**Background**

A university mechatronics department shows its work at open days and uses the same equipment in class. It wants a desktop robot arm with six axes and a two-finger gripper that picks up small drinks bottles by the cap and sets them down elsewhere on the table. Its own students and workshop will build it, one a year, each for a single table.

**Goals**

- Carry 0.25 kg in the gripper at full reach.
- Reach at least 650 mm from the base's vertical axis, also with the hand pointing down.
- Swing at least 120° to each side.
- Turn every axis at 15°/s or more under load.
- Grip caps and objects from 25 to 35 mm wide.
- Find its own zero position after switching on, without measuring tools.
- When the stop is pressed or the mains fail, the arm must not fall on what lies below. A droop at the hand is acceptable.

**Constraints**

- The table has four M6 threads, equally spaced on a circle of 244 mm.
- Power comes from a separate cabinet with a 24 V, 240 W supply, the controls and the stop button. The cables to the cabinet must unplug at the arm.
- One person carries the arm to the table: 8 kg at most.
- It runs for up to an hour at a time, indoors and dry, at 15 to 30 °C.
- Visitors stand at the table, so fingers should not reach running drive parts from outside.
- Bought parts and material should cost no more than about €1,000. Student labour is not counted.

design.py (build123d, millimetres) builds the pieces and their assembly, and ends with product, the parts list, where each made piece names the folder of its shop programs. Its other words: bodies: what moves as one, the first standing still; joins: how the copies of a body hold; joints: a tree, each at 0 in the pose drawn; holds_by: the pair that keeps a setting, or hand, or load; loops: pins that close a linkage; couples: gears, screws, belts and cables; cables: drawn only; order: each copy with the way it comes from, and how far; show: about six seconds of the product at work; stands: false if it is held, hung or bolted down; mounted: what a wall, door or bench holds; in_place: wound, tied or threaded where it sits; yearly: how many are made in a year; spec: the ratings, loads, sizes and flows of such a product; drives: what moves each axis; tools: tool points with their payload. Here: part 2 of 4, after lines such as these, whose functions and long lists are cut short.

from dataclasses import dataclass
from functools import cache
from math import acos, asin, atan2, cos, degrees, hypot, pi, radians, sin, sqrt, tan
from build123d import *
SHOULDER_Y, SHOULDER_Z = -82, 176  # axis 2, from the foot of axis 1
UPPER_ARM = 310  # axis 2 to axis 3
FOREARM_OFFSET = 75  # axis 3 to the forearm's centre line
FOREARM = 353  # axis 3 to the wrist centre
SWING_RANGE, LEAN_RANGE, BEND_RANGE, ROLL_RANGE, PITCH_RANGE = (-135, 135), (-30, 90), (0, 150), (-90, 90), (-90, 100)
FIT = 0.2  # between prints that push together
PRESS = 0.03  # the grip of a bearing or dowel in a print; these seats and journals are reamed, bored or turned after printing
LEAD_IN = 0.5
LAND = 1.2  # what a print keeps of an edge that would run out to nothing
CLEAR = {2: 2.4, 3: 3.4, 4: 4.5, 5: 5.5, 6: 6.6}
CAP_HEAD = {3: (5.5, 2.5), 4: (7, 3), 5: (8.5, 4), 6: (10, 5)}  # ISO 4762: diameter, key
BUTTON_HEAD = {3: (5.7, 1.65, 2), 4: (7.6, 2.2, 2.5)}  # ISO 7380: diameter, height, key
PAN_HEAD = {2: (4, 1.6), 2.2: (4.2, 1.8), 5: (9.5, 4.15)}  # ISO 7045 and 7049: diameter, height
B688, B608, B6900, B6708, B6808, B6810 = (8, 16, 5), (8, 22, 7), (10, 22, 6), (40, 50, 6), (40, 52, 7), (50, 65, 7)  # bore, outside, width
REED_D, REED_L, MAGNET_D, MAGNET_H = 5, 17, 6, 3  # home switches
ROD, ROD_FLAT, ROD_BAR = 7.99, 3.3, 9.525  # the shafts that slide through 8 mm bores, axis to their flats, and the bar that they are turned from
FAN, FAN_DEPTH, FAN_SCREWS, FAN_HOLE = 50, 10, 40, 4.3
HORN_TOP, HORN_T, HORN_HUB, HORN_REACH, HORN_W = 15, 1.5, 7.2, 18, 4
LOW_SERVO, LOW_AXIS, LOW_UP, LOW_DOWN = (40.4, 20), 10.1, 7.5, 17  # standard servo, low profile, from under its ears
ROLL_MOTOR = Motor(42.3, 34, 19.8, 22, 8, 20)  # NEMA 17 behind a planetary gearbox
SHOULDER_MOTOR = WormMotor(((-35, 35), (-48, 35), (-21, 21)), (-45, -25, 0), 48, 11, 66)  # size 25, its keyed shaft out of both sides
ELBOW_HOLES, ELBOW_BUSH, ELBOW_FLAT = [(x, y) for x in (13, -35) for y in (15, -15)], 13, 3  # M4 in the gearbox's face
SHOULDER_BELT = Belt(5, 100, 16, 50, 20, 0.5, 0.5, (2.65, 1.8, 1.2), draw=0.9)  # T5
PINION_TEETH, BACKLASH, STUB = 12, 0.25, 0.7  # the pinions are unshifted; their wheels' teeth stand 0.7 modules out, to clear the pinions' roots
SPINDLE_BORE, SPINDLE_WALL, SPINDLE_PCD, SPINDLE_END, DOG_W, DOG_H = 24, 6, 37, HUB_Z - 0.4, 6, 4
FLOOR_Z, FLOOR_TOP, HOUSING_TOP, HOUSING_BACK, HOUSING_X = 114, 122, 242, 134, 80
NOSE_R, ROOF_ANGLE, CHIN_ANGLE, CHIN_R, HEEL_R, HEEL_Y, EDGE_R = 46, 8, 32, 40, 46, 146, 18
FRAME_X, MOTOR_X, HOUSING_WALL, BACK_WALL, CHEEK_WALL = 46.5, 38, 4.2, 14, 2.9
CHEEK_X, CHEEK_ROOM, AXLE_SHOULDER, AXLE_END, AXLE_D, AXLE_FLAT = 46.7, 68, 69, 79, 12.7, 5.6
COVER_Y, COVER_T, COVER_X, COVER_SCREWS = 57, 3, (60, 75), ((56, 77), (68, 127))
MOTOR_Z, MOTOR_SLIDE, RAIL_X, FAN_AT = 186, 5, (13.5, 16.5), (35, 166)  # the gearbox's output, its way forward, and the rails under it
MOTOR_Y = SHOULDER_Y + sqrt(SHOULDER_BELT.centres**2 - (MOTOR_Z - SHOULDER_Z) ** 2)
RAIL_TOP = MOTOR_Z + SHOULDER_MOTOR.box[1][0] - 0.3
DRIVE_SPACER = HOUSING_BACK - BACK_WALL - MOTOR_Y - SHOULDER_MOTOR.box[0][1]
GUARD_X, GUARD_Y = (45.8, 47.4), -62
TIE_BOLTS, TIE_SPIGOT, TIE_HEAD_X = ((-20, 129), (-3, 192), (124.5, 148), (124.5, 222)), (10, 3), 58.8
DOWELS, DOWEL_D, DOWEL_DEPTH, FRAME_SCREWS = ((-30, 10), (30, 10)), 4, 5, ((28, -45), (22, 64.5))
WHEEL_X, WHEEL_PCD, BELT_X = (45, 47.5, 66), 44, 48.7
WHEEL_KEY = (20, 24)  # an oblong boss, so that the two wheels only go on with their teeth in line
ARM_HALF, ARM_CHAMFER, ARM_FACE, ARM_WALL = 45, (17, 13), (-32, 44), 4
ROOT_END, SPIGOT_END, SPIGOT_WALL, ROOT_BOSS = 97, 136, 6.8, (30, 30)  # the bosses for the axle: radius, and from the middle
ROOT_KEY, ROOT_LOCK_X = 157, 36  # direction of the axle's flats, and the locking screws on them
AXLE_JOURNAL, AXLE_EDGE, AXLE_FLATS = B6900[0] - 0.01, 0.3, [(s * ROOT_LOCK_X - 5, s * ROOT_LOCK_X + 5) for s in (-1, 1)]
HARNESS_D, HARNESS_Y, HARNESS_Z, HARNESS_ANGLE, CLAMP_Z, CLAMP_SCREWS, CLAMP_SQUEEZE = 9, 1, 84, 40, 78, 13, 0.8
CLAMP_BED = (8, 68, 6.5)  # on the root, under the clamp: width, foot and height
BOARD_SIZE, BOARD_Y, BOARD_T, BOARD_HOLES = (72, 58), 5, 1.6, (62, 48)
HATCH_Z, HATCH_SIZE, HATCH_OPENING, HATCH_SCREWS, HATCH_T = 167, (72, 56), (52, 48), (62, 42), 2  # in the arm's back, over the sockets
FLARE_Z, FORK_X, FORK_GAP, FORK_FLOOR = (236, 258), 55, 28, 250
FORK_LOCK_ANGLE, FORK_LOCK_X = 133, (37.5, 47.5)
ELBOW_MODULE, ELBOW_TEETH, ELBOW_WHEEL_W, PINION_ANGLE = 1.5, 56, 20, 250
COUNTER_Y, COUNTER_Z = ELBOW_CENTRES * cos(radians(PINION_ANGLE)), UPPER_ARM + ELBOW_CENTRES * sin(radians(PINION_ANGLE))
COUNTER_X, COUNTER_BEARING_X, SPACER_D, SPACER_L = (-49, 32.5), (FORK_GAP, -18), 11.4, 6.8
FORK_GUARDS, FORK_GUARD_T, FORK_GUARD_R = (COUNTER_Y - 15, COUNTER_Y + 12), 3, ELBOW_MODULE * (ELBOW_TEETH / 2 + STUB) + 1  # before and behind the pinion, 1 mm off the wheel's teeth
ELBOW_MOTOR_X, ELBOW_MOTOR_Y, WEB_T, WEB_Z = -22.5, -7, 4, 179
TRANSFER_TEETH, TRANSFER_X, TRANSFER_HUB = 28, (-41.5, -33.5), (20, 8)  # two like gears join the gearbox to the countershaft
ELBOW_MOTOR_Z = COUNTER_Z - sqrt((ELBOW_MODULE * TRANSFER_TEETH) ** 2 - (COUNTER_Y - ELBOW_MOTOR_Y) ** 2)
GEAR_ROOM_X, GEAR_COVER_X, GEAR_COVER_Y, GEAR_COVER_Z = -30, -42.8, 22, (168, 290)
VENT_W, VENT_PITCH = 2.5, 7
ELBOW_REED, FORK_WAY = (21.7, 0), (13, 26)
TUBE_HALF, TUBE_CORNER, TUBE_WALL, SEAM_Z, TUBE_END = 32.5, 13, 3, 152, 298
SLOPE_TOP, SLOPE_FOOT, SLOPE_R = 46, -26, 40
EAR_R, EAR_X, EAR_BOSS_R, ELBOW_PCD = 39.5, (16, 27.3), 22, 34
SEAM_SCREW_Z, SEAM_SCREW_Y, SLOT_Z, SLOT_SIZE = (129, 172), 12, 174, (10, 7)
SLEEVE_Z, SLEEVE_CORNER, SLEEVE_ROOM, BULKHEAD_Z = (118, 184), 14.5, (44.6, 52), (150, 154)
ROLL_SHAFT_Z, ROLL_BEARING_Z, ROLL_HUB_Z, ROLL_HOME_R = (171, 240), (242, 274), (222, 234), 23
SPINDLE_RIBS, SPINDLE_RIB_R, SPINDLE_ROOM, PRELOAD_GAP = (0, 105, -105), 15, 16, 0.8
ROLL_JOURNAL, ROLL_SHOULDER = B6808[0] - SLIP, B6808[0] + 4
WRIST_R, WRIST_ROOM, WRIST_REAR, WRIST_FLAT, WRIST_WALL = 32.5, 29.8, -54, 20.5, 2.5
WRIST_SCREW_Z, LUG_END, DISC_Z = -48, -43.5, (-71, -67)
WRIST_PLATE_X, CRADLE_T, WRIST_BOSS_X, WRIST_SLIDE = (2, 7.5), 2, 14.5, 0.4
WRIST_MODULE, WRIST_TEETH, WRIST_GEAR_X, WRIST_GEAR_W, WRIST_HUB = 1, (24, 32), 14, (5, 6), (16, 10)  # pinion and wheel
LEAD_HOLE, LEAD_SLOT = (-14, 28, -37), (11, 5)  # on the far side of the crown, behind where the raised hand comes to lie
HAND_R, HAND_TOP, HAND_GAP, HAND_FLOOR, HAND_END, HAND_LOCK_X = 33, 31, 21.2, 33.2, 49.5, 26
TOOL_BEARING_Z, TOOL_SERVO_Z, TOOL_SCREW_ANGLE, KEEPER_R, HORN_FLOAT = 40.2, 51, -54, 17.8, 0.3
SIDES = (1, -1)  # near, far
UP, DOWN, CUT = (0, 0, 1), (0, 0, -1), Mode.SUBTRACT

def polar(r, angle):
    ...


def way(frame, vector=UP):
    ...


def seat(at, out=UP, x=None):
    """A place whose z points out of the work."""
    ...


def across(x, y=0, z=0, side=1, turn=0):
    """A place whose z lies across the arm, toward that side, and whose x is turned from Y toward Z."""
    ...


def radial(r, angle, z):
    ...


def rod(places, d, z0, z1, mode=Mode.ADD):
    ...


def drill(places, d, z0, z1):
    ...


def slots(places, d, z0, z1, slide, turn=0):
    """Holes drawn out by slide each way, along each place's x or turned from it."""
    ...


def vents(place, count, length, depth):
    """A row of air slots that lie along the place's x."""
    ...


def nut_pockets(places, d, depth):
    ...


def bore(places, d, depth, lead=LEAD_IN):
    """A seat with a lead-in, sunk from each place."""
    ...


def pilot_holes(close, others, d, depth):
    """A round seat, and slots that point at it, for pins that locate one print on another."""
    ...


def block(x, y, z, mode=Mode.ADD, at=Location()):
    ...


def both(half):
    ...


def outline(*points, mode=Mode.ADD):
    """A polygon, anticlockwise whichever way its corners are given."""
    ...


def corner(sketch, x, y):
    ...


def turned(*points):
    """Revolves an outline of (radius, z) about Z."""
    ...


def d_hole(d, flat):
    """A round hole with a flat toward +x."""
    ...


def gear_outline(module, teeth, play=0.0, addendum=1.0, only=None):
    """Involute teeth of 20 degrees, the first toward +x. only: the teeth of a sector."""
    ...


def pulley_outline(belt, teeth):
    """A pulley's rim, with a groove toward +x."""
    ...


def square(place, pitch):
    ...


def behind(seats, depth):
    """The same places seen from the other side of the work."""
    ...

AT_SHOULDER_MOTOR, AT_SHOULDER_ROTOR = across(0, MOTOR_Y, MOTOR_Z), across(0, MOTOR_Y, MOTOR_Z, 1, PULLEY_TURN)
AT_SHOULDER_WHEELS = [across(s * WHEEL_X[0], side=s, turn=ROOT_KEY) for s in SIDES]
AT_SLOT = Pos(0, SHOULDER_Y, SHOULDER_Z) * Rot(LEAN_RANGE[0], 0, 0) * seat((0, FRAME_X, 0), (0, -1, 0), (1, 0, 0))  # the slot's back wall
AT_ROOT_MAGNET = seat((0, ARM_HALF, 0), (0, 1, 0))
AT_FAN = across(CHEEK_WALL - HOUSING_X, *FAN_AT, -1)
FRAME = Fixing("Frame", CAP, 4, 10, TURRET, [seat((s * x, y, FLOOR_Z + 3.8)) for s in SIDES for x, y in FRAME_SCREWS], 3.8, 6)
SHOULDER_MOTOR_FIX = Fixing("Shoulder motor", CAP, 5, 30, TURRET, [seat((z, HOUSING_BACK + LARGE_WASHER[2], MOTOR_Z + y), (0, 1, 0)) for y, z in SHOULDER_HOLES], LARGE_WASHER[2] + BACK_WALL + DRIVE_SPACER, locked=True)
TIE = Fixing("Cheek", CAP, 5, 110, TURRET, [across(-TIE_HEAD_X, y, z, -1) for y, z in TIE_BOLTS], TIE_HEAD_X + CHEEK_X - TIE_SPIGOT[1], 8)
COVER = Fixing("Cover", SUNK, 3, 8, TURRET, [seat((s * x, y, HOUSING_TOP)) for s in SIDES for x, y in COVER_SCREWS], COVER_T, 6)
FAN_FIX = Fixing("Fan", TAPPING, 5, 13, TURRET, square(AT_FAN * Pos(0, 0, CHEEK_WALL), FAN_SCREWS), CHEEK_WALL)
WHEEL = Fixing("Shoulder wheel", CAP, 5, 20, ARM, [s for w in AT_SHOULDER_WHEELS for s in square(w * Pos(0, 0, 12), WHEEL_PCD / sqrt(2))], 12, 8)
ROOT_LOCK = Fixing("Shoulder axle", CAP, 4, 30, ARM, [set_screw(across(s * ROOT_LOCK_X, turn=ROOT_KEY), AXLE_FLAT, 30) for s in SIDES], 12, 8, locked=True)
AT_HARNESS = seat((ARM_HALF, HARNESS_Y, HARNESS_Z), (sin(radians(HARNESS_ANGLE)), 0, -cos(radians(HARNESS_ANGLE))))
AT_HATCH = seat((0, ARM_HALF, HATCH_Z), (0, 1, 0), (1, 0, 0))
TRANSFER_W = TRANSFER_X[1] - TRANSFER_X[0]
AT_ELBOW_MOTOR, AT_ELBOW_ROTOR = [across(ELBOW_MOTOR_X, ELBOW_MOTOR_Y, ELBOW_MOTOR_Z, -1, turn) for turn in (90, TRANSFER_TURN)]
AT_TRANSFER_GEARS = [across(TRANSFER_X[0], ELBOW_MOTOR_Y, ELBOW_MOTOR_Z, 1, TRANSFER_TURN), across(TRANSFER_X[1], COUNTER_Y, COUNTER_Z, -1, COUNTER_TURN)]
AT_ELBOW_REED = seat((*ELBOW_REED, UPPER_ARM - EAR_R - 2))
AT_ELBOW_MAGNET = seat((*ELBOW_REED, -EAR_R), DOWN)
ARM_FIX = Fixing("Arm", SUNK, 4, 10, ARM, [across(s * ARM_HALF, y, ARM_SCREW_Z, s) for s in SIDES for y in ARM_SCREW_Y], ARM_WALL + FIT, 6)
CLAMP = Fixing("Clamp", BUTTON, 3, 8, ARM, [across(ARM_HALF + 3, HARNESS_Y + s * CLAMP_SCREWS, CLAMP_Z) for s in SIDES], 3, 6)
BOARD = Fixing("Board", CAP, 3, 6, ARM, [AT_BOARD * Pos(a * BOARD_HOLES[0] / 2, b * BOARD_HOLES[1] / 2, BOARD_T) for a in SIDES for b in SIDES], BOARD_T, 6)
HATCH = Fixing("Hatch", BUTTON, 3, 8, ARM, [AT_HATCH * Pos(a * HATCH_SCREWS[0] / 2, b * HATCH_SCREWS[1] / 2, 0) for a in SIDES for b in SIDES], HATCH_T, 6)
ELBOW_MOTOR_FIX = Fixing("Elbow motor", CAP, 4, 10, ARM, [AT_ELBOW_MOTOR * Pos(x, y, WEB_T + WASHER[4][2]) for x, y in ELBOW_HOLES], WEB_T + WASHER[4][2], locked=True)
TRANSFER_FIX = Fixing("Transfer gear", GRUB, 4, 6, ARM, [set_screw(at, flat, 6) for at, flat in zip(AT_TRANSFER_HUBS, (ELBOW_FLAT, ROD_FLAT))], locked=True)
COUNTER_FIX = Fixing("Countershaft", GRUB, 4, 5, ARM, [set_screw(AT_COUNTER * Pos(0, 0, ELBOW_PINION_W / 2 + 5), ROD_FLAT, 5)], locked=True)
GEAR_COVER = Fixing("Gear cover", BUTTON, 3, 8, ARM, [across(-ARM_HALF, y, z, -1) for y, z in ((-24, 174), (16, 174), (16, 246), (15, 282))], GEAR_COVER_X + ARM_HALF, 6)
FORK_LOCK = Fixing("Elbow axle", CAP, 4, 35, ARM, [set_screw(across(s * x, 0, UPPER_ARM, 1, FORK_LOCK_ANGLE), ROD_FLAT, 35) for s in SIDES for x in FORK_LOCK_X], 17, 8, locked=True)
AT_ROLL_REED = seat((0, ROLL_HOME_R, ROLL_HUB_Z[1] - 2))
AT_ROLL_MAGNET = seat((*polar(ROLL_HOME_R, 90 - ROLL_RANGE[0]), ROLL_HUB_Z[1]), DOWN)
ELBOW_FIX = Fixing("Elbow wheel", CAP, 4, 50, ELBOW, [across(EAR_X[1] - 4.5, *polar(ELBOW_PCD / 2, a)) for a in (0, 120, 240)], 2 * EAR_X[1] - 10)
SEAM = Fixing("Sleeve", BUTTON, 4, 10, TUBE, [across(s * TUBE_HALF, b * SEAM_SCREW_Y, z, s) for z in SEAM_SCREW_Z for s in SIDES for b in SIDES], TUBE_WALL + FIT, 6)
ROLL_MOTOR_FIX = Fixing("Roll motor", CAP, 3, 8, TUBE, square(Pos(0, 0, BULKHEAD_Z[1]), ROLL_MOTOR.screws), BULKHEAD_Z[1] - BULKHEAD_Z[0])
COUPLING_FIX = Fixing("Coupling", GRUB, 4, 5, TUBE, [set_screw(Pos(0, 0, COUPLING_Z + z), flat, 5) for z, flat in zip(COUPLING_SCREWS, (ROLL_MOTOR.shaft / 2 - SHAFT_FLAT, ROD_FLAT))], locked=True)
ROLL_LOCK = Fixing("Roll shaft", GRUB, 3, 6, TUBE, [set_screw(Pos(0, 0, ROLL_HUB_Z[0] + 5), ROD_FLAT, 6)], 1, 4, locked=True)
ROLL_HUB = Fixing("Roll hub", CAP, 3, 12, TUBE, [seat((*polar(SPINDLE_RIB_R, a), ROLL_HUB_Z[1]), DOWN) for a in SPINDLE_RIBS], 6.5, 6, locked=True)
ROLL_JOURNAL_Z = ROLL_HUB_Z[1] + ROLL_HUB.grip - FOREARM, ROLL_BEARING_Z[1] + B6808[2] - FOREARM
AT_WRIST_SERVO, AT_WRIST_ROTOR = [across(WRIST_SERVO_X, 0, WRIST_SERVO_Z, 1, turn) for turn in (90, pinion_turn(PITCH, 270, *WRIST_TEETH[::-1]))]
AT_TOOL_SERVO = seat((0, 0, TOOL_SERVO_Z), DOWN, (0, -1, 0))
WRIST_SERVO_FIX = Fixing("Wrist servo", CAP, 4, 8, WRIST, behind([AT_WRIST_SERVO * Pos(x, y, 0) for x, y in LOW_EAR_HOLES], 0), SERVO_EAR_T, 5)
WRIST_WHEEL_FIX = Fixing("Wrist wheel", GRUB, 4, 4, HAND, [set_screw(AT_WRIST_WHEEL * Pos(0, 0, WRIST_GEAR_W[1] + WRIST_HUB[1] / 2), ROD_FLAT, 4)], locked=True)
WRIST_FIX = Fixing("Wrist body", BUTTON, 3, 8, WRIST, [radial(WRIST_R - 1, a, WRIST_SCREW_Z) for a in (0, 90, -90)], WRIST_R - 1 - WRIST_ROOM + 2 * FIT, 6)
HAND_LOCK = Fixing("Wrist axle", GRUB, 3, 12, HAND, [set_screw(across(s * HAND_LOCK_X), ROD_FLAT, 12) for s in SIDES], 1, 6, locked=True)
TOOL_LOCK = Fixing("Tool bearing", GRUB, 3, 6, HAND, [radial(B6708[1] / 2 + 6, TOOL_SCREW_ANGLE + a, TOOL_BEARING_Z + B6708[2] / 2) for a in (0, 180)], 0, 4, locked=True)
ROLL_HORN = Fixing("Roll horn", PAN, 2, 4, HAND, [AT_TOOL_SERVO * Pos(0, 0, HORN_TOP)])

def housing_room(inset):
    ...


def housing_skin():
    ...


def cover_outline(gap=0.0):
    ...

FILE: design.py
def make_shoulder_frame():
    back, (along, high, _), (face, worm, _), gap = HOUSING_BACK - BACK_WALL, SHOULDER_MOTOR.box, SHOULDER_MOTOR.flange, 0.8
    with BuildPart() as frame:
        add(housing_skin())
        block(both(FRAME_X), (-58, HOUSING_BACK + 1), (0, HOUSING_TOP + 1), Mode.INTERSECT)
        block(both(HOUSING_X), both(150), (0, 100), CUT, AT_SLOT)
        extrude(cover_outline(FIT), amount=COVER_T, mode=CUT)
        # The drive's room, with its rails, the window that it goes in by and the thick back wall that it is screwed to
        with BuildSketch(Plane.YZ) as room:
            add(housing_room(HOUSING_WALL))
            with Locations((COVER_Y + 3, HOUSING_TOP - 20)):
                Rectangle(back - COVER_Y - 3, 30, align=(Align.MIN, Align.MIN))
            with Locations((-37, FLOOR_TOP)):
                Rectangle(back + 37, 200, align=(Align.MIN, Align.MIN), mode=Mode.INTERSECT)
            with Locations(Pos(SHOULDER_Y, SHOULDER_Z) * Rot(0, 0, LEAN_RANGE[0])):
                Rectangle(2 * (FRAME_X + HOUSING_WALL), 300, mode=CUT)
        extrude(amount=MOTOR_X, both=True, mode=CUT)
        with BuildSketch(Plane.YZ):  # ahead of the gearbox the side walls are thinner
            add(room.sketch_local)
            with Locations((MOTOR_Y + face, 0)):
                Rectangle(200, 300, align=(Align.MAX, Align.MIN), mode=Mode.INTERSECT)
            with Locations(*TIE_BOLTS[:2]):
                Circle(9, mode=CUT)
        extrude(amount=FRAME_X - 3.5, both=True, mode=CUT)
        for s in SIDES:
            block([s * x for x in RAIL_X], (MOTOR_Y + along[0] + 10, back), (FLOOR_TOP, RAIL_TOP))
        with BuildSketch(Plane(AT_SHOULDER_MOTOR), mode=Mode.PRIVATE) as window:
            nose, half, front = face - SHOULDER_MOTOR.length - gap, SHOULDER_MOTOR.side / 2 + gap, along[0] - gap
            outline((along[1] + gap, high[0] - gap), (along[1] + gap, high[1] + gap), (front, high[1] + gap), (front, worm + half), (nose, worm + half), (nose, high[0] - gap))
            fillet(corner(window, front, worm + half), 12)
        extrude(Pos(-MOTOR_X, 0, 0) * window.sketch, amount=FRAME_X - MOTOR_X, dir=(-1, 0, 0), mode=CUT)
        slots([AT_SHOULDER_MOTOR * Pos(-MOTOR_SLIDE / 2, 0, 0)], 2 * SHOULDER_BELT.radius(SHOULDER_BELT.small) + 5, MOTOR_X, FRAME_X, MOTOR_SLIDE / 2)
        SHOULDER_MOTOR_FIX.clear()
        with BuildSketch(Plane.YZ, mode=Mode.PRIVATE) as guard:  # keeps fingers out of the belts where they meet their wheels
            add(housing_room(HOUSING_WALL + 0.5))
            with Locations(Pos(SHOULDER_Y, SHOULDER_Z) * Rot(0, 0, LEAN_RANGE[0])):
                Rectangle(2 * (FRAME_X + HOUSING_WALL), 300, mode=Mode.INTERSECT)
            with Locations((GUARD_Y, SHOULDER_Z)):
                Rectangle(200, 200, align=(Align.MIN, Align.CENTER), mode=Mode.INTERSECT)
            with Locations((SHOULDER_Y, SHOULDER_Z)):
                Circle(SHOULDER_BELT.radius(SHOULDER_BELT.large) + 2.4, mode=CUT)
        for s in SIDES:
            extrude(Pos(s * GUARD_X[0], 0, 0) * guard.sketch, amount=GUARD_X[1] - GUARD_X[0], dir=(s, 0, 0))
        # Air outlets, cable way and home switch
        vents(seat((0, HOUSING_BACK, HOUSING_TOP - 10), (0, 1, 0), UP), 9, 8, BACK_WALL + 1)
        with BuildSketch(Plane.XY.offset(FLOOR_Z)):
            with Locations((0, 92)), GridLocations(10, 1, 7, 1):
                SlotOverall(26, 4, rotation=90)
        extrude(amount=12, mode=CUT)
        bore([seat((0, 0, FLOOR_TOP))], SPINDLE_BORE, FLOOR_TOP - FLOOR_Z, 2)
        rod([AT_SLOT], REED_D + 4, 0, -REED_L + 3)
        drill([AT_SLOT], REED_D, 0, -REED_L)
        FRAME.clear(sink=45, wider=0.5)
        for screw in FRAME.seats[::2]:  # the front counterbores open into the slot
            block(both(4), (-15, 0), (18, 45), CUT, screw)
        dowels = [seat((*p, FLOOR_Z), DOWN) for p in DOWELS]
        pilot_holes(dowels[0], dowels[1:], DOWEL_D + FIT, DOWEL_DEPTH + 1)
        # The cheeks' tie bolts; the rear spigots take the belts' pull, and one at the front sets each cheek's height
        rod([across(0, *TIE_BOLTS[1])], 12, -MOTOR_X, MOTOR_X)
        drill([across(0, *p) for p in TIE_BOLTS], CLEAR[5] + 1, -FRAME_X, FRAME_X)
        for s in SIDES:
            sockets = [across(s * FRAME_X, *p, s) for p in TIE_BOLTS]
            pilot_holes(sockets[3], sockets[1:3], TIE_SPIGOT[0] + FIT, TIE_SPIGOT[1] + 0.3)
            drill(sockets[:1], TIE_SPIGOT[0] + 1.4, 0, -TIE_SPIGOT[1] - 0.3)
    return frame.part


@cache
def cheek_blank():
    """A cheek of the shoulder housing: hollow round its belt, with the axle's bearing in its outer wall."""
    axis = across(0, SHOULDER_Y, SHOULDER_Z)
    with BuildPart() as cheek:
        add(housing_skin())
        block(both(HOUSING_X + 1), both(200), (0, 300), CUT, Pos(CHEEK_X - HOUSING_X - 1, 0, 0))
        extrude(cover_outline(FIT), amount=COVER_T, mode=CUT)
        with BuildSketch(Plane.YZ):  # the belt's room, with bosses for the tie bolts and the cover
            add(housing_room(HOUSING_WALL))
            with Locations((HOUSING_BACK - 4, HOUSING_TOP - COVER_T - 4)):
                Rectangle(400, 200, align=(Align.MAX, Align.MAX), mode=Mode.INTERSECT)
            with Locations(*TIE_BOLTS):
                Circle(7, mode=CUT)
            with Locations(*[(y + 5, z) for y, z in TIE_BOLTS[2:]], (TIE_BOLTS[0][0], TIE_BOLTS[0][1] - 7), *[(y, HOUSING_TOP - 9) for x, y in COVER_SCREWS]):
                Rectangle(10, 13, mode=CUT)
        extrude(amount=CHEEK_ROOM, mode=CUT)
        with BuildSketch(Plane.YZ.offset(CHEEK_ROOM)):  # the side wall is thinned between its bosses and ribs
            add(housing_room(14))
            with Locations((TIE_BOLTS[2][0] - 9, HOUSING_TOP - 17)):
                Rectangle(400, 200, align=(Align.MAX, Align.MAX), mode=Mode.INTERSECT)
            with Locations(*TIE_BOLTS[:2]):
                Circle(8, mode=CUT)
            with Locations((SHOULDER_Y, SHOULDER_Z)):
                Circle(B6900[1] / 2 + 7, mode=CUT)
                Rectangle(4 * HEEL_Y, 4, mode=CUT)
                Rectangle(4, HEEL_Y, mode=CUT)
        extrude(amount=HOUSING_X - CHEEK_WALL - CHEEK_ROOM, mode=CUT)
        spigots = [across(CHEEK_X, *p, -1) for p in TIE_BOLTS]
        rod(spigots, TIE_SPIGOT[0], 0, TIE_SPIGOT[1])
        bore([across(CHEEK_ROOM, SHOULDER_Y, SHOULDER_Z, -1)], B6900[1] - PRESS, AXLE_SHOULDER + B6900[2] - CHEEK_ROOM)
        drill([axis], B6900[0] + 7, AXLE_SHOULDER, AXLE_SHOULDER + B6900[2] + 0.6)
        drill([axis], B6900[0] + 1, AXLE_SHOULDER, HOUSING_X)
        COVER.sockets(slice(2))
    return cheek.part


def make_near_cheek():
    with BuildPart() as cheek:
        add(cheek_blank())
        TIE.sockets()
    return cheek.part


def make_far_cheek():
    with BuildPart() as cheek:
        add(mirror(cheek_blank(), Plane.YZ, mode=Mode.PRIVATE))
        TIE.clear(sink=30, wider=0.7)
        # The fan blows in through this grille and the frame's window, straight at the motor
        block(both(FAN / 2 + 0.5), both(FAN / 2 + 0.5), (0, -FAN_DEPTH), CUT, AT_FAN)
        with BuildSketch(Plane(AT_FAN)):
            Circle(FAN / 2 - 2)
            with GridLocations(7, 1, 6, 1):
                Rectangle(2.4, FAN, mode=CUT)
        extrude(amount=CHEEK_WALL, mode=CUT)
        FAN_FIX.clear()
    return cheek.part


def make_drive_spacer():  # the gearbox is screwed tight against it, which sets both belts' tension; printed thinner, it tightens them
    (_, high, wide), back = SHOULDER_MOTOR.box, HOUSING_BACK - BACK_WALL
    with BuildPart() as spacer:
        block(wide, (back - DRIVE_SPACER, back), (RAIL_TOP, MOTOR_Z + high[1]))
        block(both(10), (back - DRIVE_SPACER, back - 3), (MOTOR_Z + high[1], HOUSING_TOP - COVER_T - 2))  # tab to lift it by
        SHOULDER_MOTOR_FIX.clear()
    return spacer.part


def make_shoulder_cover():
    with BuildPart() as cover:
        extrude(cover_outline(), amount=COVER_T)
        COVER.clear()
    return cover.part


def make_shoulder_wheel():
    flange, top = WHEEL_X[1] - WHEEL_X[0], WHEEL_X[2] - WHEEL_X[0]
    rim = SHOULDER_BELT.radius(SHOULDER_BELT.large)
    with BuildPart() as wheel:
        turned((0, 0), (rim - 1, 0), (rim + 1.2, 0.6), (rim + 1.2, 1), (rim - 0.5, flange), (0, flange))
        extrude(Pos(0, 0, flange) * pulley_outline(SHOULDER_BELT, SHOULDER_BELT.large), amount=top - flange)
        block(both(WHEEL_KEY[0] / 2), both(WHEEL_KEY[1] / 2), (-4, 0))
        chamfer(wheel.edges().group_by(Axis.Z)[0], LEAD_IN)
        drill([Location()], AXLE_D + FIT, -4, top)
        drill(PolarLocations(25, 4).locations, 18, 0, top)
        heads = square(Pos(0, 0, WHEEL.grip), WHEEL_PCD / sqrt(2))
        drill(heads, CLEAR[5], 0, -WHEEL.grip)
        drill(heads, CAP_HEAD[5][0] + 1, 0, top)
    return wheel.part


def make_shoulder_axle():
    bar, journal = AXLE_D / 2, AXLE_JOURNAL / 2
    half = [(bar, AXLE_SHOULDER - AXLE_EDGE), (bar - AXLE_EDGE, AXLE_SHOULDER), (journal, AXLE_SHOULDER), (journal, AXLE_END - LEAD_IN), (journal - LEAD_IN, AXLE_END), (0, AXLE_END)]
    with BuildPart() as axle:
        turned(*half, *[(r, -z) for r, z in half[::-1]])
        for flat in AXLE_FLATS:
            block((AXLE_FLAT, AXLE_D), both(AXLE_D), flat, CUT)
    return axle.part


# ================================================================ upper arm
def arm_section(half=ARM_HALF, inset=0.0):
    """Square, with its two front edges chamfered."""
    with BuildSketch() as section:
        side = [(half - ARM_CHAMFER[0], -ARM_HALF), (half, ARM_FACE[0]), (half, ARM_FACE[1]), (half - ARM_CHAMFER[0] / ARM_CHAMFER[1], ARM_HALF)]
        outline(*side, *[(-x, y) for x, y in side[::-1]])
        if inset:
            offset(amount=-inset, kind=Kind.INTERSECTION)
    return section.sketch


def round_ended(section, top):
    """The section up to top, with its front half turned about X below."""
    with BuildSketch() as front:
        add(section)
        Rectangle(2 * ARM_HALF, ARM_HALF, align=(Align.CENTER, Align.MAX), mode=Mode.INTERSECT)
    revolve(front.sketch, Axis.X, 180)
    extrude(section, amount=top)


def make_arm_root():
    roof, mouth = ROOT_END - 6, ARM_WALL + FIT + SPIGOT_WALL
    with BuildPart() as root:
        round_ended(arm_section(), ROOT_END)
        rod([across(0)], 2 * ROOT_BOSS[0], -ARM_HALF, ARM_HALF)
        extrude(Pos(0, 0, ROOT_END) * arm_section(inset=ARM_WALL + FIT), amount=SPIGOT_END - ROOT_END)  # spigot
        chamfer(root.edges().group_by(Axis.Z)[-1], 0.8)
        extrude(Pos(0, 0, roof) * arm_section(inset=mouth), amount=SPIGOT_END, mode=CUT)
        with BuildPart(mode=CUT):  # hollow between the bosses for the axle, its locking screws and the clamp
            round_ended(arm_section(inset=ARM_WALL), roof)
            for s in SIDES:
                drill([across(0)], 2 * ROOT_BOSS[0], s * ROOT_BOSS[1], s * ARM_HALF)
                block((0, ARM_HALF + 5), both(7), (s * ROOT_BOSS[1], s * ARM_HALF), CUT, across(0, turn=ROOT_KEY))
                block((s * ROOT_BOSS[1], s * ARM_HALF), both(ARM_HALF), (-ARM_HALF, 2 * ARM_WALL), CUT)
            drill([AT_ROOT_MAGNET], MAGNET_D + 4, 0, -2 * MAGNET_H)
            block((ARM_HALF - mouth, ARM_HALF), (HARNESS_Y - 19, HARNESS_Y + 19), (CLAMP_Z - 6, ROOT_END), CUT)
        rod(BOARD.faces, 9, 0, -14)
        BOARD.sockets()
        ARM_FIX.sockets()
        bore([across(s * x, side=s * out) for s in SIDES for x, out in ((ARM_HALF - 4.3, 1), (ROOT_BOSS[1], -1))], AXLE_D + FIT, 8)
        for wheel in AT_SHOULDER_WHEELS:
            block(both(WHEEL_KEY[0] / 2 + 0.1), both(WHEEL_KEY[1] / 2 + 0.1), (-4.3, 0), CUT, wheel)
        WHEEL.sockets()
        ROOT_LOCK.through(CAP_HEAD[4][0] + 1)
        with BuildSketch(Plane.XZ.offset(-HARNESS_Y)):  # the bed that the clamp presses the harness on
            width, foot, height = CLAMP_BED
            rise = lambda out: HARNESS_Z - ((HARNESS_D - CLAMP_SQUEEZE) / 2 + out * cos(radians(HARNESS_ANGLE))) / sin(radians(HARNESS_ANGLE))
            outline((ARM_HALF, foot), (ARM_HALF + height, foot), (ARM_HALF + height, rise(height)), (ARM_HALF, rise(0)))
        extrude(amount=width / 2, both=True)
        drill([AT_HARNESS], HARNESS_D + 1, 8, -26)
        for x, z in ((ARM_HALF, HARNESS_Z + 4.2), (ARM_HALF - mouth, HARNESS_Z + 8.9)):  # blunts the slanting hole's edges
            drill([across(x, HARNESS_Y, z)], HARNESS_D + 1.4, -5, 5)
        CLAMP.sockets()
        drill([AT_ROOT_MAGNET], MAGNET_D, 1, -MAGNET_H)
    return root.part


def make_harness_clamp():
    """A saddle, open toward the arm: it is laid over the harness, and its screws squeeze that against the root's bed."""
    crown = (HARNESS_D - CLAMP_SQUEEZE) / 2
    with BuildPart() as clamp:
        with BuildSketch(Plane.YZ.offset(ARM_HALF)):
            with Locations((HARNESS_Y, CLAMP_Z)):
                SlotCenterToCenter(2 * CLAMP_SCREWS, 7)
        extrude(amount=CLAMP.grip)
        with BuildSketch(Plane.XY.offset(CLAMP_Z)) as bow:
            with Locations((ARM_HALF, HARNESS_Y)):
                Rectangle(15.5, HARNESS_D + 5, align=(Align.MIN, Align.CENTER))
            fillet(bow.vertices().group_by(Axis.X)[-1], 5)
        extrude(amount=3.5, both=True)
        with BuildSketch(Plane(AT_HARNESS.position, (cos(radians(HARNESS_ANGLE)), 0, sin(radians(HARNESS_ANGLE))), way(AT_HARNESS))):
            with Locations((crown - 15, 0)):
                SlotOverall(30, HARNESS_D)
        extrude(amount=30, both=True, mode=CUT)
        CLAMP.clear()
    return clamp.part


def make_arm_board():
    with BuildPart() as board:
        with BuildSketch():
            Rectangle(*BOARD_SIZE)
            with GridLocations(*BOARD_HOLES, 2, 2):
                Circle(1.6, mode=CUT)
        extrude(amount=BOARD_T)
    return board.part


@cache
def upper_arm_skin():
    """A chamfered box that flares into a round-ended fork; the chamfer runs out over the round."""
    middle, beyond = sum(ARM_FACE) / 2, 20
    rise = beyond * ARM_CHAMFER[0] / ARM_CHAMFER[1]
    front = lambda half: [(half - rise, ARM_FACE[0] - beyond), (half, ARM_FACE[0])]
    with BuildPart() as skin:
        for z, half in ((ROOT_END, ARM_HALF), (FLARE_Z[0], ARM_HALF), (FLARE_Z[1], FORK_X), (UPPER_ARM, FORK_X)):
            with BuildSketch(Plane.XY.offset(z)):
                side = front(half) + [(x, 2 * middle - y) for x, y in front(half)[::-1]]
                outline(*side, *[(-x, y) for x, y in side[::-1]])
        loft(ruled=True)
        with BuildSketch(Plane.XY.offset(UPPER_ARM)):
            side = front(FORK_X) + [(FORK_X, middle)]
            outline(*side, *[(-x, y) for x, y in side[::-1]])
        revolve(axis=Axis((0, middle, UPPER_ARM), (-1, 0, 0)), revolution_arc=180)
        with BuildSketch(Plane.YZ):
            with Locations((0, UPPER_ARM / 2)):
                SlotCenterToCenter(UPPER_ARM, 2 * ARM_HALF, rotation=90)
        extrude(amount=FORK_X + 1, both=True, mode=Mode.INTERSECT)
    return skin.part


def make_upper_arm():
    counter, web, room = across(0, COUNTER_Y, COUNTER_Z), ELBOW_MOTOR_X - WEB_T, ELBOW_MODULE * (TRANSFER_TEETH / 2 + 1) + 0.7
    with BuildPart() as arm:
        add(upper_arm_skin())
        block(both(FORK_GAP), both(2 * ARM_HALF), (FORK_FLOOR, 2 * UPPER_ARM), CUT)
        extrude(Pos(0, 0, ROOT_END) * arm_section(inset=ARM_WALL), amount=FORK_FLOOR - 6 - ROOT_END, mode=CUT)
        # The gearbox's web, the countershaft's seats and the gears' room behind their cover
        with BuildSketch(Plane.YZ.offset(web)):
            with Locations((0, WEB_Z)):
                Rectangle(2 * ARM_HALF - 4, FORK_FLOOR - 2 - WEB_Z, align=(Align.CENTER, Align.MIN))
            with Locations((ELBOW_MOTOR_Y, WEB_Z)):  # the gearbox is pushed up until its bush lies in the slot's round end
                SlotCenterToCenter(2 * (ELBOW_MOTOR_Z - WEB_Z), ELBOW_BUSH + FIT, rotation=90, mode=CUT)
        extrude(amount=WEB_T)
        drill([AT_ELBOW_MOTOR], TRANSFER_HUB[0] + 1.4, 2, WEB_T)
        ELBOW_MOTOR_FIX.clear()
        with BuildSketch(Plane.YZ.offset(-FORK_GAP)):
            with Locations((COUNTER_Y, COUNTER_Z)):
                Circle(B688[1] / 2 + 2.5)
                Rectangle(B688[1] + 5, COUNTER_Z - FORK_FLOOR, align=(Align.CENTER, Align.MAX))
        extrude(amount=COUNTER_BEARING_X[1] + FORK_GAP)
        for y in FORK_GUARDS:  # walls that keep fingers out of the pinion's mesh with the wheel
            end = y + FORK_GUARD_T
            block(both(FORK_GAP), (y, end), (FORK_FLOOR, UPPER_ARM - sqrt(FORK_GUARD_R**2 - min(y**2, end**2))))
        block((-FORK_X, GEAR_COVER_X), (-ARM_HALF - 1, GEAR_COVER_Y), GEAR_COVER_Z, CUT)
        with BuildSketch(Plane.YZ.offset(GEAR_ROOM_X)):
            with Locations((COUNTER_Y, COUNTER_Z), (ELBOW_MOTOR_Y, ELBOW_MOTOR_Z)):
                Circle(room)
            with Locations((ELBOW_MOTOR_Y, WEB_Z + 1)):
                Rectangle(41, FORK_FLOOR - 10 - WEB_Z, align=(Align.CENTER, Align.MIN))
            outline((COUNTER_Y + 20, COUNTER_Z), (COUNTER_Y - 20, COUNTER_Z), (ELBOW_MOTOR_Y - 20, ELBOW_MOTOR_Z), (ELBOW_MOTOR_Y + 20, ELBOW_MOTOR_Z))
        extrude(amount=GEAR_COVER_X - GEAR_ROOM_X, mode=CUT)
        rod(GEAR_COVER.faces[:3], 9, 0, -9)
        GEAR_COVER.sockets()
        drill([*TRANSFER_FIX.seats[:1], *COUNTER_FIX.seats], 5, 0, 2 * ARM_HALF)  # the key's ways to the set screws of gear and pinion
        bore([across(x, COUNTER_Y, COUNTER_Z, -s) for s, x in zip(SIDES, COUNTER_BEARING_X)], B688[1] + FIT / 2, B688[2])  # a push fit: the spacers keep the bearings in
        drill([counter], B688[0] + 4, GEAR_ROOM_X, FORK_GAP + B688[2] + 1)
        # The elbow's axle and its locking screws
        axle = across(0, 0, UPPER_ARM)
        for s in SIDES:
            rod([axle], B608[0] + 4, s * FORK_GAP, s * (EAR_X[1] + 0.1))
        bore([across(s * FORK_X, 0, UPPER_ARM, s) for s in SIDES], B608[0] + FIT, FORK_X)
        FORK_LOCK.through(CAP_HEAD[4][0] + 0.8)
        for s in SIDES:  # the outer screws' heads lie in notches
            block((33, ARM_HALF), both(3.7), (s * FORK_LOCK_X[1], s * FORK_X), CUT, across(0, 0, UPPER_ARM, 1, FORK_LOCK_ANGLE))
        # Hatch, home switch, cable ways and the motor's air outlet
        rod(HATCH.faces, 9, 0, -9)
        block(both(HATCH_SIZE[0] / 2 + FIT), both(HATCH_SIZE[1] / 2 + FIT), (-HATCH_T, 0), CUT, AT_HATCH)
        with BuildSketch(Plane(AT_HATCH)):
            RectangleRounded(*HATCH_OPENING, 6)
        extrude(amount=-ARM_WALL, mode=CUT)
        HATCH.sockets()
        vents(seat((8, ARM_HALF, ELBOW_MOTOR_Z), (0, 1, 0), UP), 5, 30, ARM_WALL + 1)
        rod([AT_ELBOW_REED], REED_D + 4, 0, -REED_L - 3)
        drill([AT_ELBOW_REED], REED_D, 0, -REED_L)
        drill([AT_ELBOW_REED], 3.5, 0, -30)
        with BuildSketch(Plane.XY.offset(FORK_FLOOR)):
            with Locations(*[(s * FORK_WAY[0], FORK_WAY[1]) for s in SIDES]):
                RectangleRounded(7.5, 22, 3)
        extrude(amount=-8, mode=CUT)
        ARM_FIX.clear()
    return arm.part


def make_gear_cover():
    low, top, back = GEAR_COVER_Z[0] + FIT, GEAR_COVER_Z[1] - FIT, GEAR_COVER_Y - FIT
    with BuildPart() as cover:
        add(upper_arm_skin())
        with BuildSketch(Plane.YZ.offset(GEAR_COVER_X)):
            front = [ARM_FACE[0] - (half + GEAR_COVER_X - LAND) * ARM_CHAMFER[1] / ARM_CHAMFER[0] for half in (ARM_HALF, FORK_X)]
            outline((front[0], low), *zip(front, FLARE_Z), (front[1], top), (back, top), (back, low))
        extrude(amount=-FORK_X, mode=Mode.INTERSECT)
        drill([AT_TRANSFER_GEARS[1]], TRANSFER_HUB[0] + 2, 0, TRANSFER_W + TRANSFER_HUB[1] + 0.8)
        GEAR_COVER.clear(sink=15)
    return cover.part


def make_hatch():  # also the elbow motor's air inlet
    with BuildPart() as hatch:
        block(both(HATCH_SIZE[0] / 2), both(HATCH_SIZE[1] / 2), (-HATCH_T, 0), at=AT_HATCH)
        vents(AT_HATCH * Rot(0, 0, 90), 7, 36, HATCH_T)
        HATCH.clear()
    return hatch.part


# The plain shafts: length, and the flats' ends from the shaft's foot
COUNTERSHAFT = COUNTER_X[1] - COUNTER_X[0], ((0, 8), (60, 71))
ELBOW_AXLE = 2 * FORK_X - 2, ((0, 21), (2 * FORK_X - 23, 2 * FORK_X - 2))
ROLL_SHAFT = ROLL_SHAFT_Z[1] - ROLL_SHAFT_Z[0], ((0, 9), (50, 69))
WRIST_AXLE = 2 * HAND_R - 2, ((0, 2 * HAND_R - 2),)


def flatted_rod(length, flats):
    with BuildPart() as shaft:
        rod([Location()], ROD, 0, length)
        chamfer(shaft.edges().filter_by(GeomType.CIRCLE), LEAD_IN)
        for flat in flats:
            block((ROD_FLAT, ROD), both(ROD), flat, CUT)
    return shaft.part


def make_countershaft():
    return flatted_rod(*COUNTERSHAFT)


def make_pinion_spacer():  # keeps the countershaft between its bearings
    with BuildPart() as spacer:
        rod([Location()], SPACER_D, 0, SPACER_L)
        drill([Location()], B688[0] + 2 * FIT, 0, SPACER_L)
    return spacer.part


def make_elbow_axle():
    return flatted_rod(*ELBOW_AXLE)


def make_roll_shaft():
    return flatted_rod(*ROLL_SHAFT)


def make_wrist_axle():
    return flatted_rod(*WRIST_AXLE)


# ================================================================ elbow and forearm
def make_elbow_wheel():
    with BuildPart() as wheel:
        with BuildSketch(Plane.YZ):
            add(gear_outline(ELBOW_MODULE, ELBOW_TEETH, BACKLASH, STUB))
            Circle(B608[0] / 2 + 0.3, mode=CUT)
        extrude(amount=ELBOW_WHEEL_W / 2, both=True)
        ELBOW_FIX.clear()
    return wheel.part

def make_elbow_housing():
    low, top, inner = FOREARM_OFFSET - TUBE_HALF, FOREARM_OFFSET + TUBE_HALF, TUBE_HALF - TUBE_WALL
    slope = lambda y: SLOPE_FOOT + (y - low) * (SLOPE_TOP - SLOPE_FOOT) / (top - low)
    axis, wall, ledge, sill = across(0), TUBE_WALL + 0.2, SLEEVE_Z[0] - 4, -12
    with BuildPart() as housing:
        with BuildSketch(Plane.YZ) as side:
            outline((0, SEAM_Z), (top, SEAM_Z), (top, SLOPE_TOP), (0, slope(0)))
            fillet(corner(side, top, SLOPE_TOP), SLOPE_R)
        extrude(amount=TUBE_HALF, both=True)
        fillet([e for f in housing.faces().filter_by(Axis.X) for e in f.edges() if e.center().Y > 1 and e.center().Z < SEAM_Z - 1], TUBE_CORNER)
        with BuildSketch(Plane.XY.offset(SEAM_Z)):
            with Locations((0, low + TUBE_CORNER)):
                Rectangle(4 * TUBE_HALF, top, align=(Align.CENTER, Align.MAX))
            with Locations((0, FOREARM_OFFSET)):
                RectangleRounded(2 * TUBE_HALF, 2 * TUBE_HALF, TUBE_CORNER, mode=CUT)
        extrude(amount=-2 * SEAM_Z, mode=CUT)
        block(both(TUBE_HALF), (0, top), (-SEAM_Z, SLOPE_FOOT + LAND), CUT)
        for s in SIDES:  # the ears that carry the wheel between them
            with BuildSketch(Plane.YZ.offset(s * EAR_X[0])):
                Circle(EAR_R)
                outline((0, EAR_R), (low + 5, EAR_R), (low + 5, SLOPE_FOOT + 10), (low - 3, SLOPE_FOOT + 1), polar(EAR_R, -72))
            extrude(amount=s * (EAR_X[1] - EAR_X[0]))
            rod([axis], 2 * EAR_BOSS_R, s * (ELBOW_WHEEL_W / 2 + 0.1), s * EAR_X[0])
        # Room for the roll motor and its sleeve, and the way for wheel and cables
        with BuildSketch(Plane.XY.offset(SEAM_Z)):
            with Locations((0, FOREARM_OFFSET)):
                RectangleRounded(2 * inner, 2 * inner, SLEEVE_CORNER + FIT)
        extrude(amount=SLEEVE_Z[0] - SEAM_Z, mode=CUT)
        with BuildPart(mode=CUT) as room:
            with BuildSketch(Plane.YZ):
                outline((low + 4, ledge), (top - wall, ledge), (top - wall, SLOPE_TOP + 9), (low + 4, slope(low + 4) + 7))
            extrude(amount=TUBE_HALF - wall, both=True)
            fillet([e for f in room.faces().filter_by(Axis.X) for e in f.edges() if e.center().Z < ledge - 1], TUBE_CORNER - 2)
            block(both(TUBE_HALF), (low, top), (SLOPE_FOOT, sill), CUT)
            with BuildSketch(Plane.XY.offset(ledge)):  # the sleeve stops on a ledge
                with Locations((0, FOREARM_OFFSET)):
                    RectangleRounded(2 * inner - 3, 2 * inner - 3, TUBE_CORNER)
            extrude(amount=SLEEVE_Z[0] - ledge)
        block(both(EAR_X[0]), (low - 1, low + 6), (sill, EAR_R - 2), CUT)
        vents(across(-TUBE_HALF, FOREARM_OFFSET, ledge - 24, -1, 90), 5, 36, wall + 1)  # air for the roll motor
        bore([across(s * EAR_X[1], side=s) for s in SIDES], B608[1] - PRESS, B608[2])
        drill([axis], B608[0] + 6, -EAR_X[1], EAR_X[1])
        ELBOW_FIX.clear(sink=5)
        nut_pockets(behind(ELBOW_FIX.seats, ELBOW_FIX.grip), 4, 6)
        drill([AT_ELBOW_MAGNET], MAGNET_D, 1, -MAGNET_H)
        drill([Pos(0, FOREARM_OFFSET, 0) * s for s in SEAM.seats[:4]], CLEAR[4], 1, -TUBE_WALL - 1)
    return housing.part


def make_forearm_sleeve():  # joins housing and tube and carries the roll motor
    side = 2 * (TUBE_HALF - TUBE_WALL - FIT)
    with BuildPart() as sleeve:
        with BuildSketch(Plane.XY.offset(SLEEVE_Z[0])):
            RectangleRounded(side, side, SLEEVE_CORNER)
        extrude(amount=SLEEVE_Z[1] - SLEEVE_Z[0])
        chamfer([e for f in sleeve.faces().filter_by(Axis.Z) for e in f.edges()], LEAD_IN)
        for start, end in zip(SLEEVE_Z, BULKHEAD_Z):
            with BuildSketch(Plane.XY.offset(start)):
                RectangleRounded(*SLEEVE_ROOM, 9)
            extrude(amount=end - start, mode=CUT)
        with BuildSketch(Plane.XY.offset(BULKHEAD_Z[0])):
            Circle(ROLL_MOTOR.pilot / 2 + 0.1)
            with Locations((0, -22)):
                SlotOverall(24, 7)
        extrude(amount=BULKHEAD_Z[1] - BULKHEAD_Z[0], mode=CUT)
        ROLL_MOTOR_FIX.clear()
        # The buttressed finger holds the home switch and stops the roll hub's lugs
        with BuildSketch(Plane.XZ.offset(4.5 - ROLL_HOME_R)):
            foot = [(12, BULKHEAD_Z[1]), (12, SLEEVE_Z[1]), (5, ROLL_HUB_Z[0])]
            outline(*foot, *[(-x, z) for x, z in foot[::-1]])
        extrude(amount=-7.5)
        block(both(5), (ROLL_HOME_R - 4.5, ROLL_HOME_R + 4.5), (BULKHEAD_Z[1], AT_ROLL_REED.position.Z))
        drill([AT_ROLL_REED], REED_D, 0, -REED_L)
        block(both(1.8), (0, ROLL_HOME_R + 1.8), (AT_ROLL_REED.position.Z - REED_L - 14, AT_ROLL_REED.position.Z - REED_L), CUT)
        SEAM.sockets()
        drill(COUPLING_FIX.seats, 6, 0, TUBE_HALF)
    return sleeve.part


def make_forearm_tube():
    inner, (rear, front) = TUBE_HALF - TUBE_WALL, ROLL_BEARING_Z
    with BuildPart() as tube:
        for z, radius in ((SEAM_Z, TUBE_CORNER), (TUBE_END, TUBE_HALF - 0.5)):
            with BuildSketch(Plane.XY.offset(z)):
                RectangleRounded(2 * TUBE_HALF, 2 * TUBE_HALF, radius)
        loft()
        # Socket for the sleeve, and the wrist spindle's bearing seats
        with BuildSketch(Plane.XY.offset(SEAM_Z)):
            RectangleRounded(2 * inner, 2 * inner, SLEEVE_CORNER + FIT)
        extrude(amount=SLEEVE_Z[1] + 0.3 - SEAM_Z, mode=CUT)
        seat_r, land = (B6808[1] - PRESS) / 2, B6808[1] / 2 - 1.7
        with BuildSketch(Plane.XZ):
            outline((0, SLEEVE_Z[1]), (inner - 0.5, SLEEVE_Z[1]), (inner - 0.5, rear - 3), (seat_r, rear), (seat_r, rear + B6808[2]), (land, rear + B6808[2]), (land, front),
                    (seat_r, front), (seat_r, front + B6808[2] - LEAD_IN), (seat_r + LEAD_IN, front + B6808[2]), (WRIST_ROOM + 0.4, front + B6808[2]), (WRIST_ROOM + 0.4, TUBE_END), (0, TUBE_END))
        revolve(axis=Axis.Z, mode=CUT)
        drill(SEAM.seats[4:], CLEAR[4], 1, -TUBE_WALL - 1)
        with BuildSketch(Plane.YZ.offset(TUBE_HALF + 1)):  # the key's way to the coupling
            with Locations((0, SLOT_Z)):
                RectangleRounded(*SLOT_SIZE, 1)
        extrude(amount=-TUBE_WALL - 2, mode=CUT)
    return tube.part


def make_roll_hub():
    foot, face = ROLL_HUB_Z
    top, rear = face + ROLL_HUB.grip - PRELOAD_GAP, ROLL_BEARING_Z[0]
    with BuildPart() as hub:
        turned((0, foot), (8.3, foot), (8.3, face), (ROLL_HOME_R + 4.5, face), (ROLL_HOME_R + 4.5, face + 4.5), (ROLL_SHOULDER / 2, face + 4.5), (ROLL_SHOULDER / 2, rear),
               (B6808[0] / 2 + 0.1, rear), (B6808[0] / 2 + 0.1, top), (0, top))
        with BuildSketch(Plane.XY.offset(face)):  # stop lugs
            for s in SIDES:
                SlotArc(Edge.make_three_point_arc(*[(*polar(ROLL_HOME_R + 1, 90 + s * 124 + a), 0) for a in (-10, 0, 10)]), 6)
        extrude(amount=8, dir=DOWN)
        with BuildSketch(Plane.XY.offset(face)):  # cable window
            SlotArc(Edge.make_three_point_arc(*[(*polar(12.4, a), 0) for a in (140, 180, 220)]), 7)
        extrude(amount=top - face, mode=CUT)
        extrude(Pos(0, 0, foot) * d_hole(ROD + 0.1, ROD_FLAT + 0.05), amount=top - foot, mode=CUT)
        ROLL_LOCK.through(4, 2)
        ROLL_HUB.clear()
        drill([AT_ROLL_MAGNET], MAGNET_D, 0, -MAGNET_H)
    return hub.part


# ================================================================ wrist and hand
def make_wrist_spindle():  # runs in the tube, and carries the wrist's servo inside the wrist body
    (end, step), journal, land = ROLL_JOURNAL_Z, ROLL_JOURNAL / 2, ROLL_SHOULDER / 2
    lug, inside, (rear, front) = WRIST_ROOM - FIT, 21.6, WRIST_PLATE_X
    with BuildPart() as spindle:
        turned((0, end), (journal - LEAD_IN, end), (journal, end + LEAD_IN), (journal, step), (land, step), (land, DISC_Z[0]), (WRIST_ROOM, DISC_Z[0]), (WRIST_ROOM, DISC_Z[1]), (0, DISC_Z[1]))
        with BuildSketch(Plane.XY.offset(DISC_Z[1])):  # three lugs for the wrist body
            Rectangle(24, 2 * lug)
            Rectangle(lug, 16, align=(Align.MIN, Align.CENTER))
            Circle(lug, mode=Mode.INTERSECT)
            Rectangle(2 * 22.8, 2 * inside, mode=CUT)
        extrude(amount=LUG_END - DISC_Z[1])
        with BuildSketch(Plane.YZ.offset(rear)):  # the servo's plate
            side = [(inside + 1, DISC_Z[1]), (inside + 1, LUG_END), (16, -16), (10, -9)]
            outline(*side, *[(-y, z) for y, z in side[::-1]])
        extrude(amount=front - rear)
        with BuildSketch(Plane.YZ.offset(front)):  # it cradles the wheel until the axle is in
            SlotCenterToCenter(2 * WRIST_SLIDE, WRIST_HUB[0] + 5, rotation=90)
            outline((-10.5, 0), (10.5, 0), (10, -9), (-10, -9))
            SlotCenterToCenter(2 * WRIST_SLIDE, WRIST_HUB[0] + 0.7, rotation=90, mode=CUT)
        extrude(amount=-CRADLE_T)
        block((LOW_AXIS - LOW_SERVO[0] - FIT, LOW_AXIS + FIT), both(LOW_SERVO[1] / 2 + FIT), (0, LOW_UP + 1), CUT, AT_WRIST_SERVO)
        WRIST_SERVO_FIX.sockets()
        with BuildSketch(Plane.XY.offset(end)):  # cable way
            Circle(SPINDLE_ROOM)
            with Locations(*[Rot(0, 0, a) * Pos(SPINDLE_RIB_R + 2, 0) for a in SPINDLE_RIBS]):
                SlotOverall(12, 8, mode=CUT)
        extrude(amount=DISC_Z[1] - end, mode=CUT)
        block((-WRIST_R, -10), both(12), DISC_Z, CUT)
        drill([Pos(0, 0, -FOREARM) * s for s in ROLL_HUB.faces], 4, 0, -ROLL_HUB.insert - 1)
        drill(WRIST_FIX.faces, 4, 1, -WRIST_FIX.insert - 2)
    return spindle.part


def ball_ended(radius, rear):
    """A cylinder along Z from rear, ending in a ball about the origin."""
    with BuildSketch(Plane.XZ) as profile:
        with BuildLine():
            Polyline((0, radius), (0, rear), (radius, rear), (radius, 0))
            RadiusArc((radius, 0), (0, radius), -radius)
        make_face()
    revolve(profile.sketch, Axis.Z)


def fork_room(wall):
    """Cuts away both sides where the hand's fork swings."""
    with BuildSketch() as swept:
        Circle(HAND_TOP + 0.7 + wall)
        with Locations(*[Rot(0, 0, a) * Pos(0, -sqrt(HAND_R**2 - HAND_GAP**2) - 1 - wall) for a in (0, PITCH_RANGE[1] - 90)]):
            Rectangle(4 * HAND_R, 4 * HAND_R, align=(Align.CENTER, Align.MIN))
    for s in SIDES:
        extrude(Plane.YZ.offset(s * (WRIST_FLAT - wall)) * swept.sketch, amount=s * HAND_R, mode=CUT)


def make_wrist_body():
    with BuildPart() as body:
        ball_ended(WRIST_R, WRIST_REAR)
        fork_room(0)
        with BuildPart(mode=CUT):
            ball_ended(WRIST_ROOM, WRIST_REAR)
            fork_room(WRIST_WALL - 0.3)
            for s in SIDES:
                drill([across(0)], B688[1] + 5, s * WRIST_BOSS_X, s * WRIST_FLAT)
                block(both(8), (s * (WRIST_ROOM - 2), s * WRIST_R), (LUG_END + WRIST_SLIDE, LUG_END + 4), CUT)  # stops for the spindle's lugs
        bore([across(s * WRIST_FLAT, side=s) for s in SIDES], B688[1] - PRESS, B688[2])
        drill([across(0)], B688[0] + 3.5, -WRIST_FLAT, WRIST_FLAT)
        for d, reach in ((CLEAR[3], -WRIST_FIX.grip - 1), (BUTTON_HEAD[3][0] + 0.6, 2)):  # the body slides on its screws, to set the gears' play
            slots(WRIST_FIX.seats, d, 0, reach, WRIST_SLIDE)
        slots([radial(WRIST_R, a, LUG_END) for a in range(144, 217, 12)], VENT_W, 1, -WRIST_WALL - 1, 5)  # air for the servo
        drill(WRIST_WHEEL_FIX.seats, 4, 0, WRIST_R)  # the key's way to the wheel's set screw, with the hand straight
        with BuildSketch(Plane(LEAD_HOLE, z_dir=(*LEAD_HOLE[:2], 0), x_dir=UP)):
            SlotOverall(*LEAD_SLOT, rotation=90)
        extrude(amount=WRIST_WALL + 1, both=True, mode=CUT)
    return body.part


def horn_outline(gap=0.0):
    """A servo's single horn, its arm toward -x."""
    with BuildSketch() as horn:
        Circle(HORN_HUB / 2 + gap)
        with Locations((-(HORN_REACH - HORN_W / 2) / 2, 0)):
            SlotCenterToCenter(HORN_REACH - HORN_W / 2, HORN_W + 2 * gap)
    return horn.sketch


def make_hand_link():
    with BuildPart() as link:
        rod([Rot(0, 0, 90)], 2 * HAND_R, -HAND_R, HAND_END)
        with BuildSketch(Plane.YZ):
            Circle(HAND_TOP)
            outline(polar(HAND_TOP, -20), (HAND_R + 15, 40), (HAND_R + 15, HAND_END), (-HAND_R - 15, HAND_END), (-HAND_R - 15, 40), polar(HAND_TOP, 200))
        extrude(amount=HAND_R + 1, both=True, mode=Mode.INTERSECT)
        block(both(HAND_GAP), both(HAND_R), (-HAND_R, HAND_FLOOR), CUT)
        with BuildPart(mode=CUT):  # the floor is scooped at the rear, where the wrist body comes to lie
            rod([Rot(180 - PITCH_RANGE[1], 0, 0)], 2 * WRIST_R + 1.2, 0, 2 * HAND_R)
            block(both(HAND_GAP), (0, -2 * HAND_R), (0, HAND_END), Mode.INTERSECT)
        fillet([e for e in link.edges() if e.center().Z < -20 and abs(e.center().X) > HAND_GAP + 1], 3.5)
        for s in SIDES:
            rod([across(0)], B688[0] + 2.6, s * (WRIST_FLAT + 0.1), s * HAND_GAP)
        drill([across(0)], B688[0] + FIT, -HAND_R, HAND_R)
        HAND_LOCK.through(4)
        for s in SIDES:  # lands on the cheeks' edges and at the screws' mouths
            block(both(HAND_R), (s * sqrt(HAND_R**2 - (HAND_GAP + LAND) ** 2), s * HAND_R), (-HAND_R, HAND_FLOOR), CUT)
            block((s * HAND_LOCK_X, s * HAND_R), (sqrt(HAND_R**2 - (HAND_LOCK_X + 2 + LAND) ** 2), HAND_R), both(1.8), CUT)
        # The tool roll's bearing, and the pocket that its servo's horn floats in
        bore([seat((0, 0, HAND_END))], B6708[1] - PRESS, HAND_END - TOOL_BEARING_Z)
        floor = TOOL_SERVO_Z - HORN_TOP + HORN_T
        drill([Location()], B6708[1] - 3.4, floor, TOOL_BEARING_Z)
        block(both(10.5), (-14.5, -HAND_R), (HAND_FLOOR, floor + 0.5), CUT)  # opened where the scoop leaves too little
        extrude(AT_TOOL_SERVO * Pos(0, 0, HORN_TOP - HORN_T) * horn_outline(0.05), amount=HORN_T + HORN_FLOAT, mode=CUT)
        drill(ROLL_HORN.seats, PAN_HEAD[2][0] + 0.6, 0, 4)
        TOOL_LOCK.through(4, 2)
    return link.part
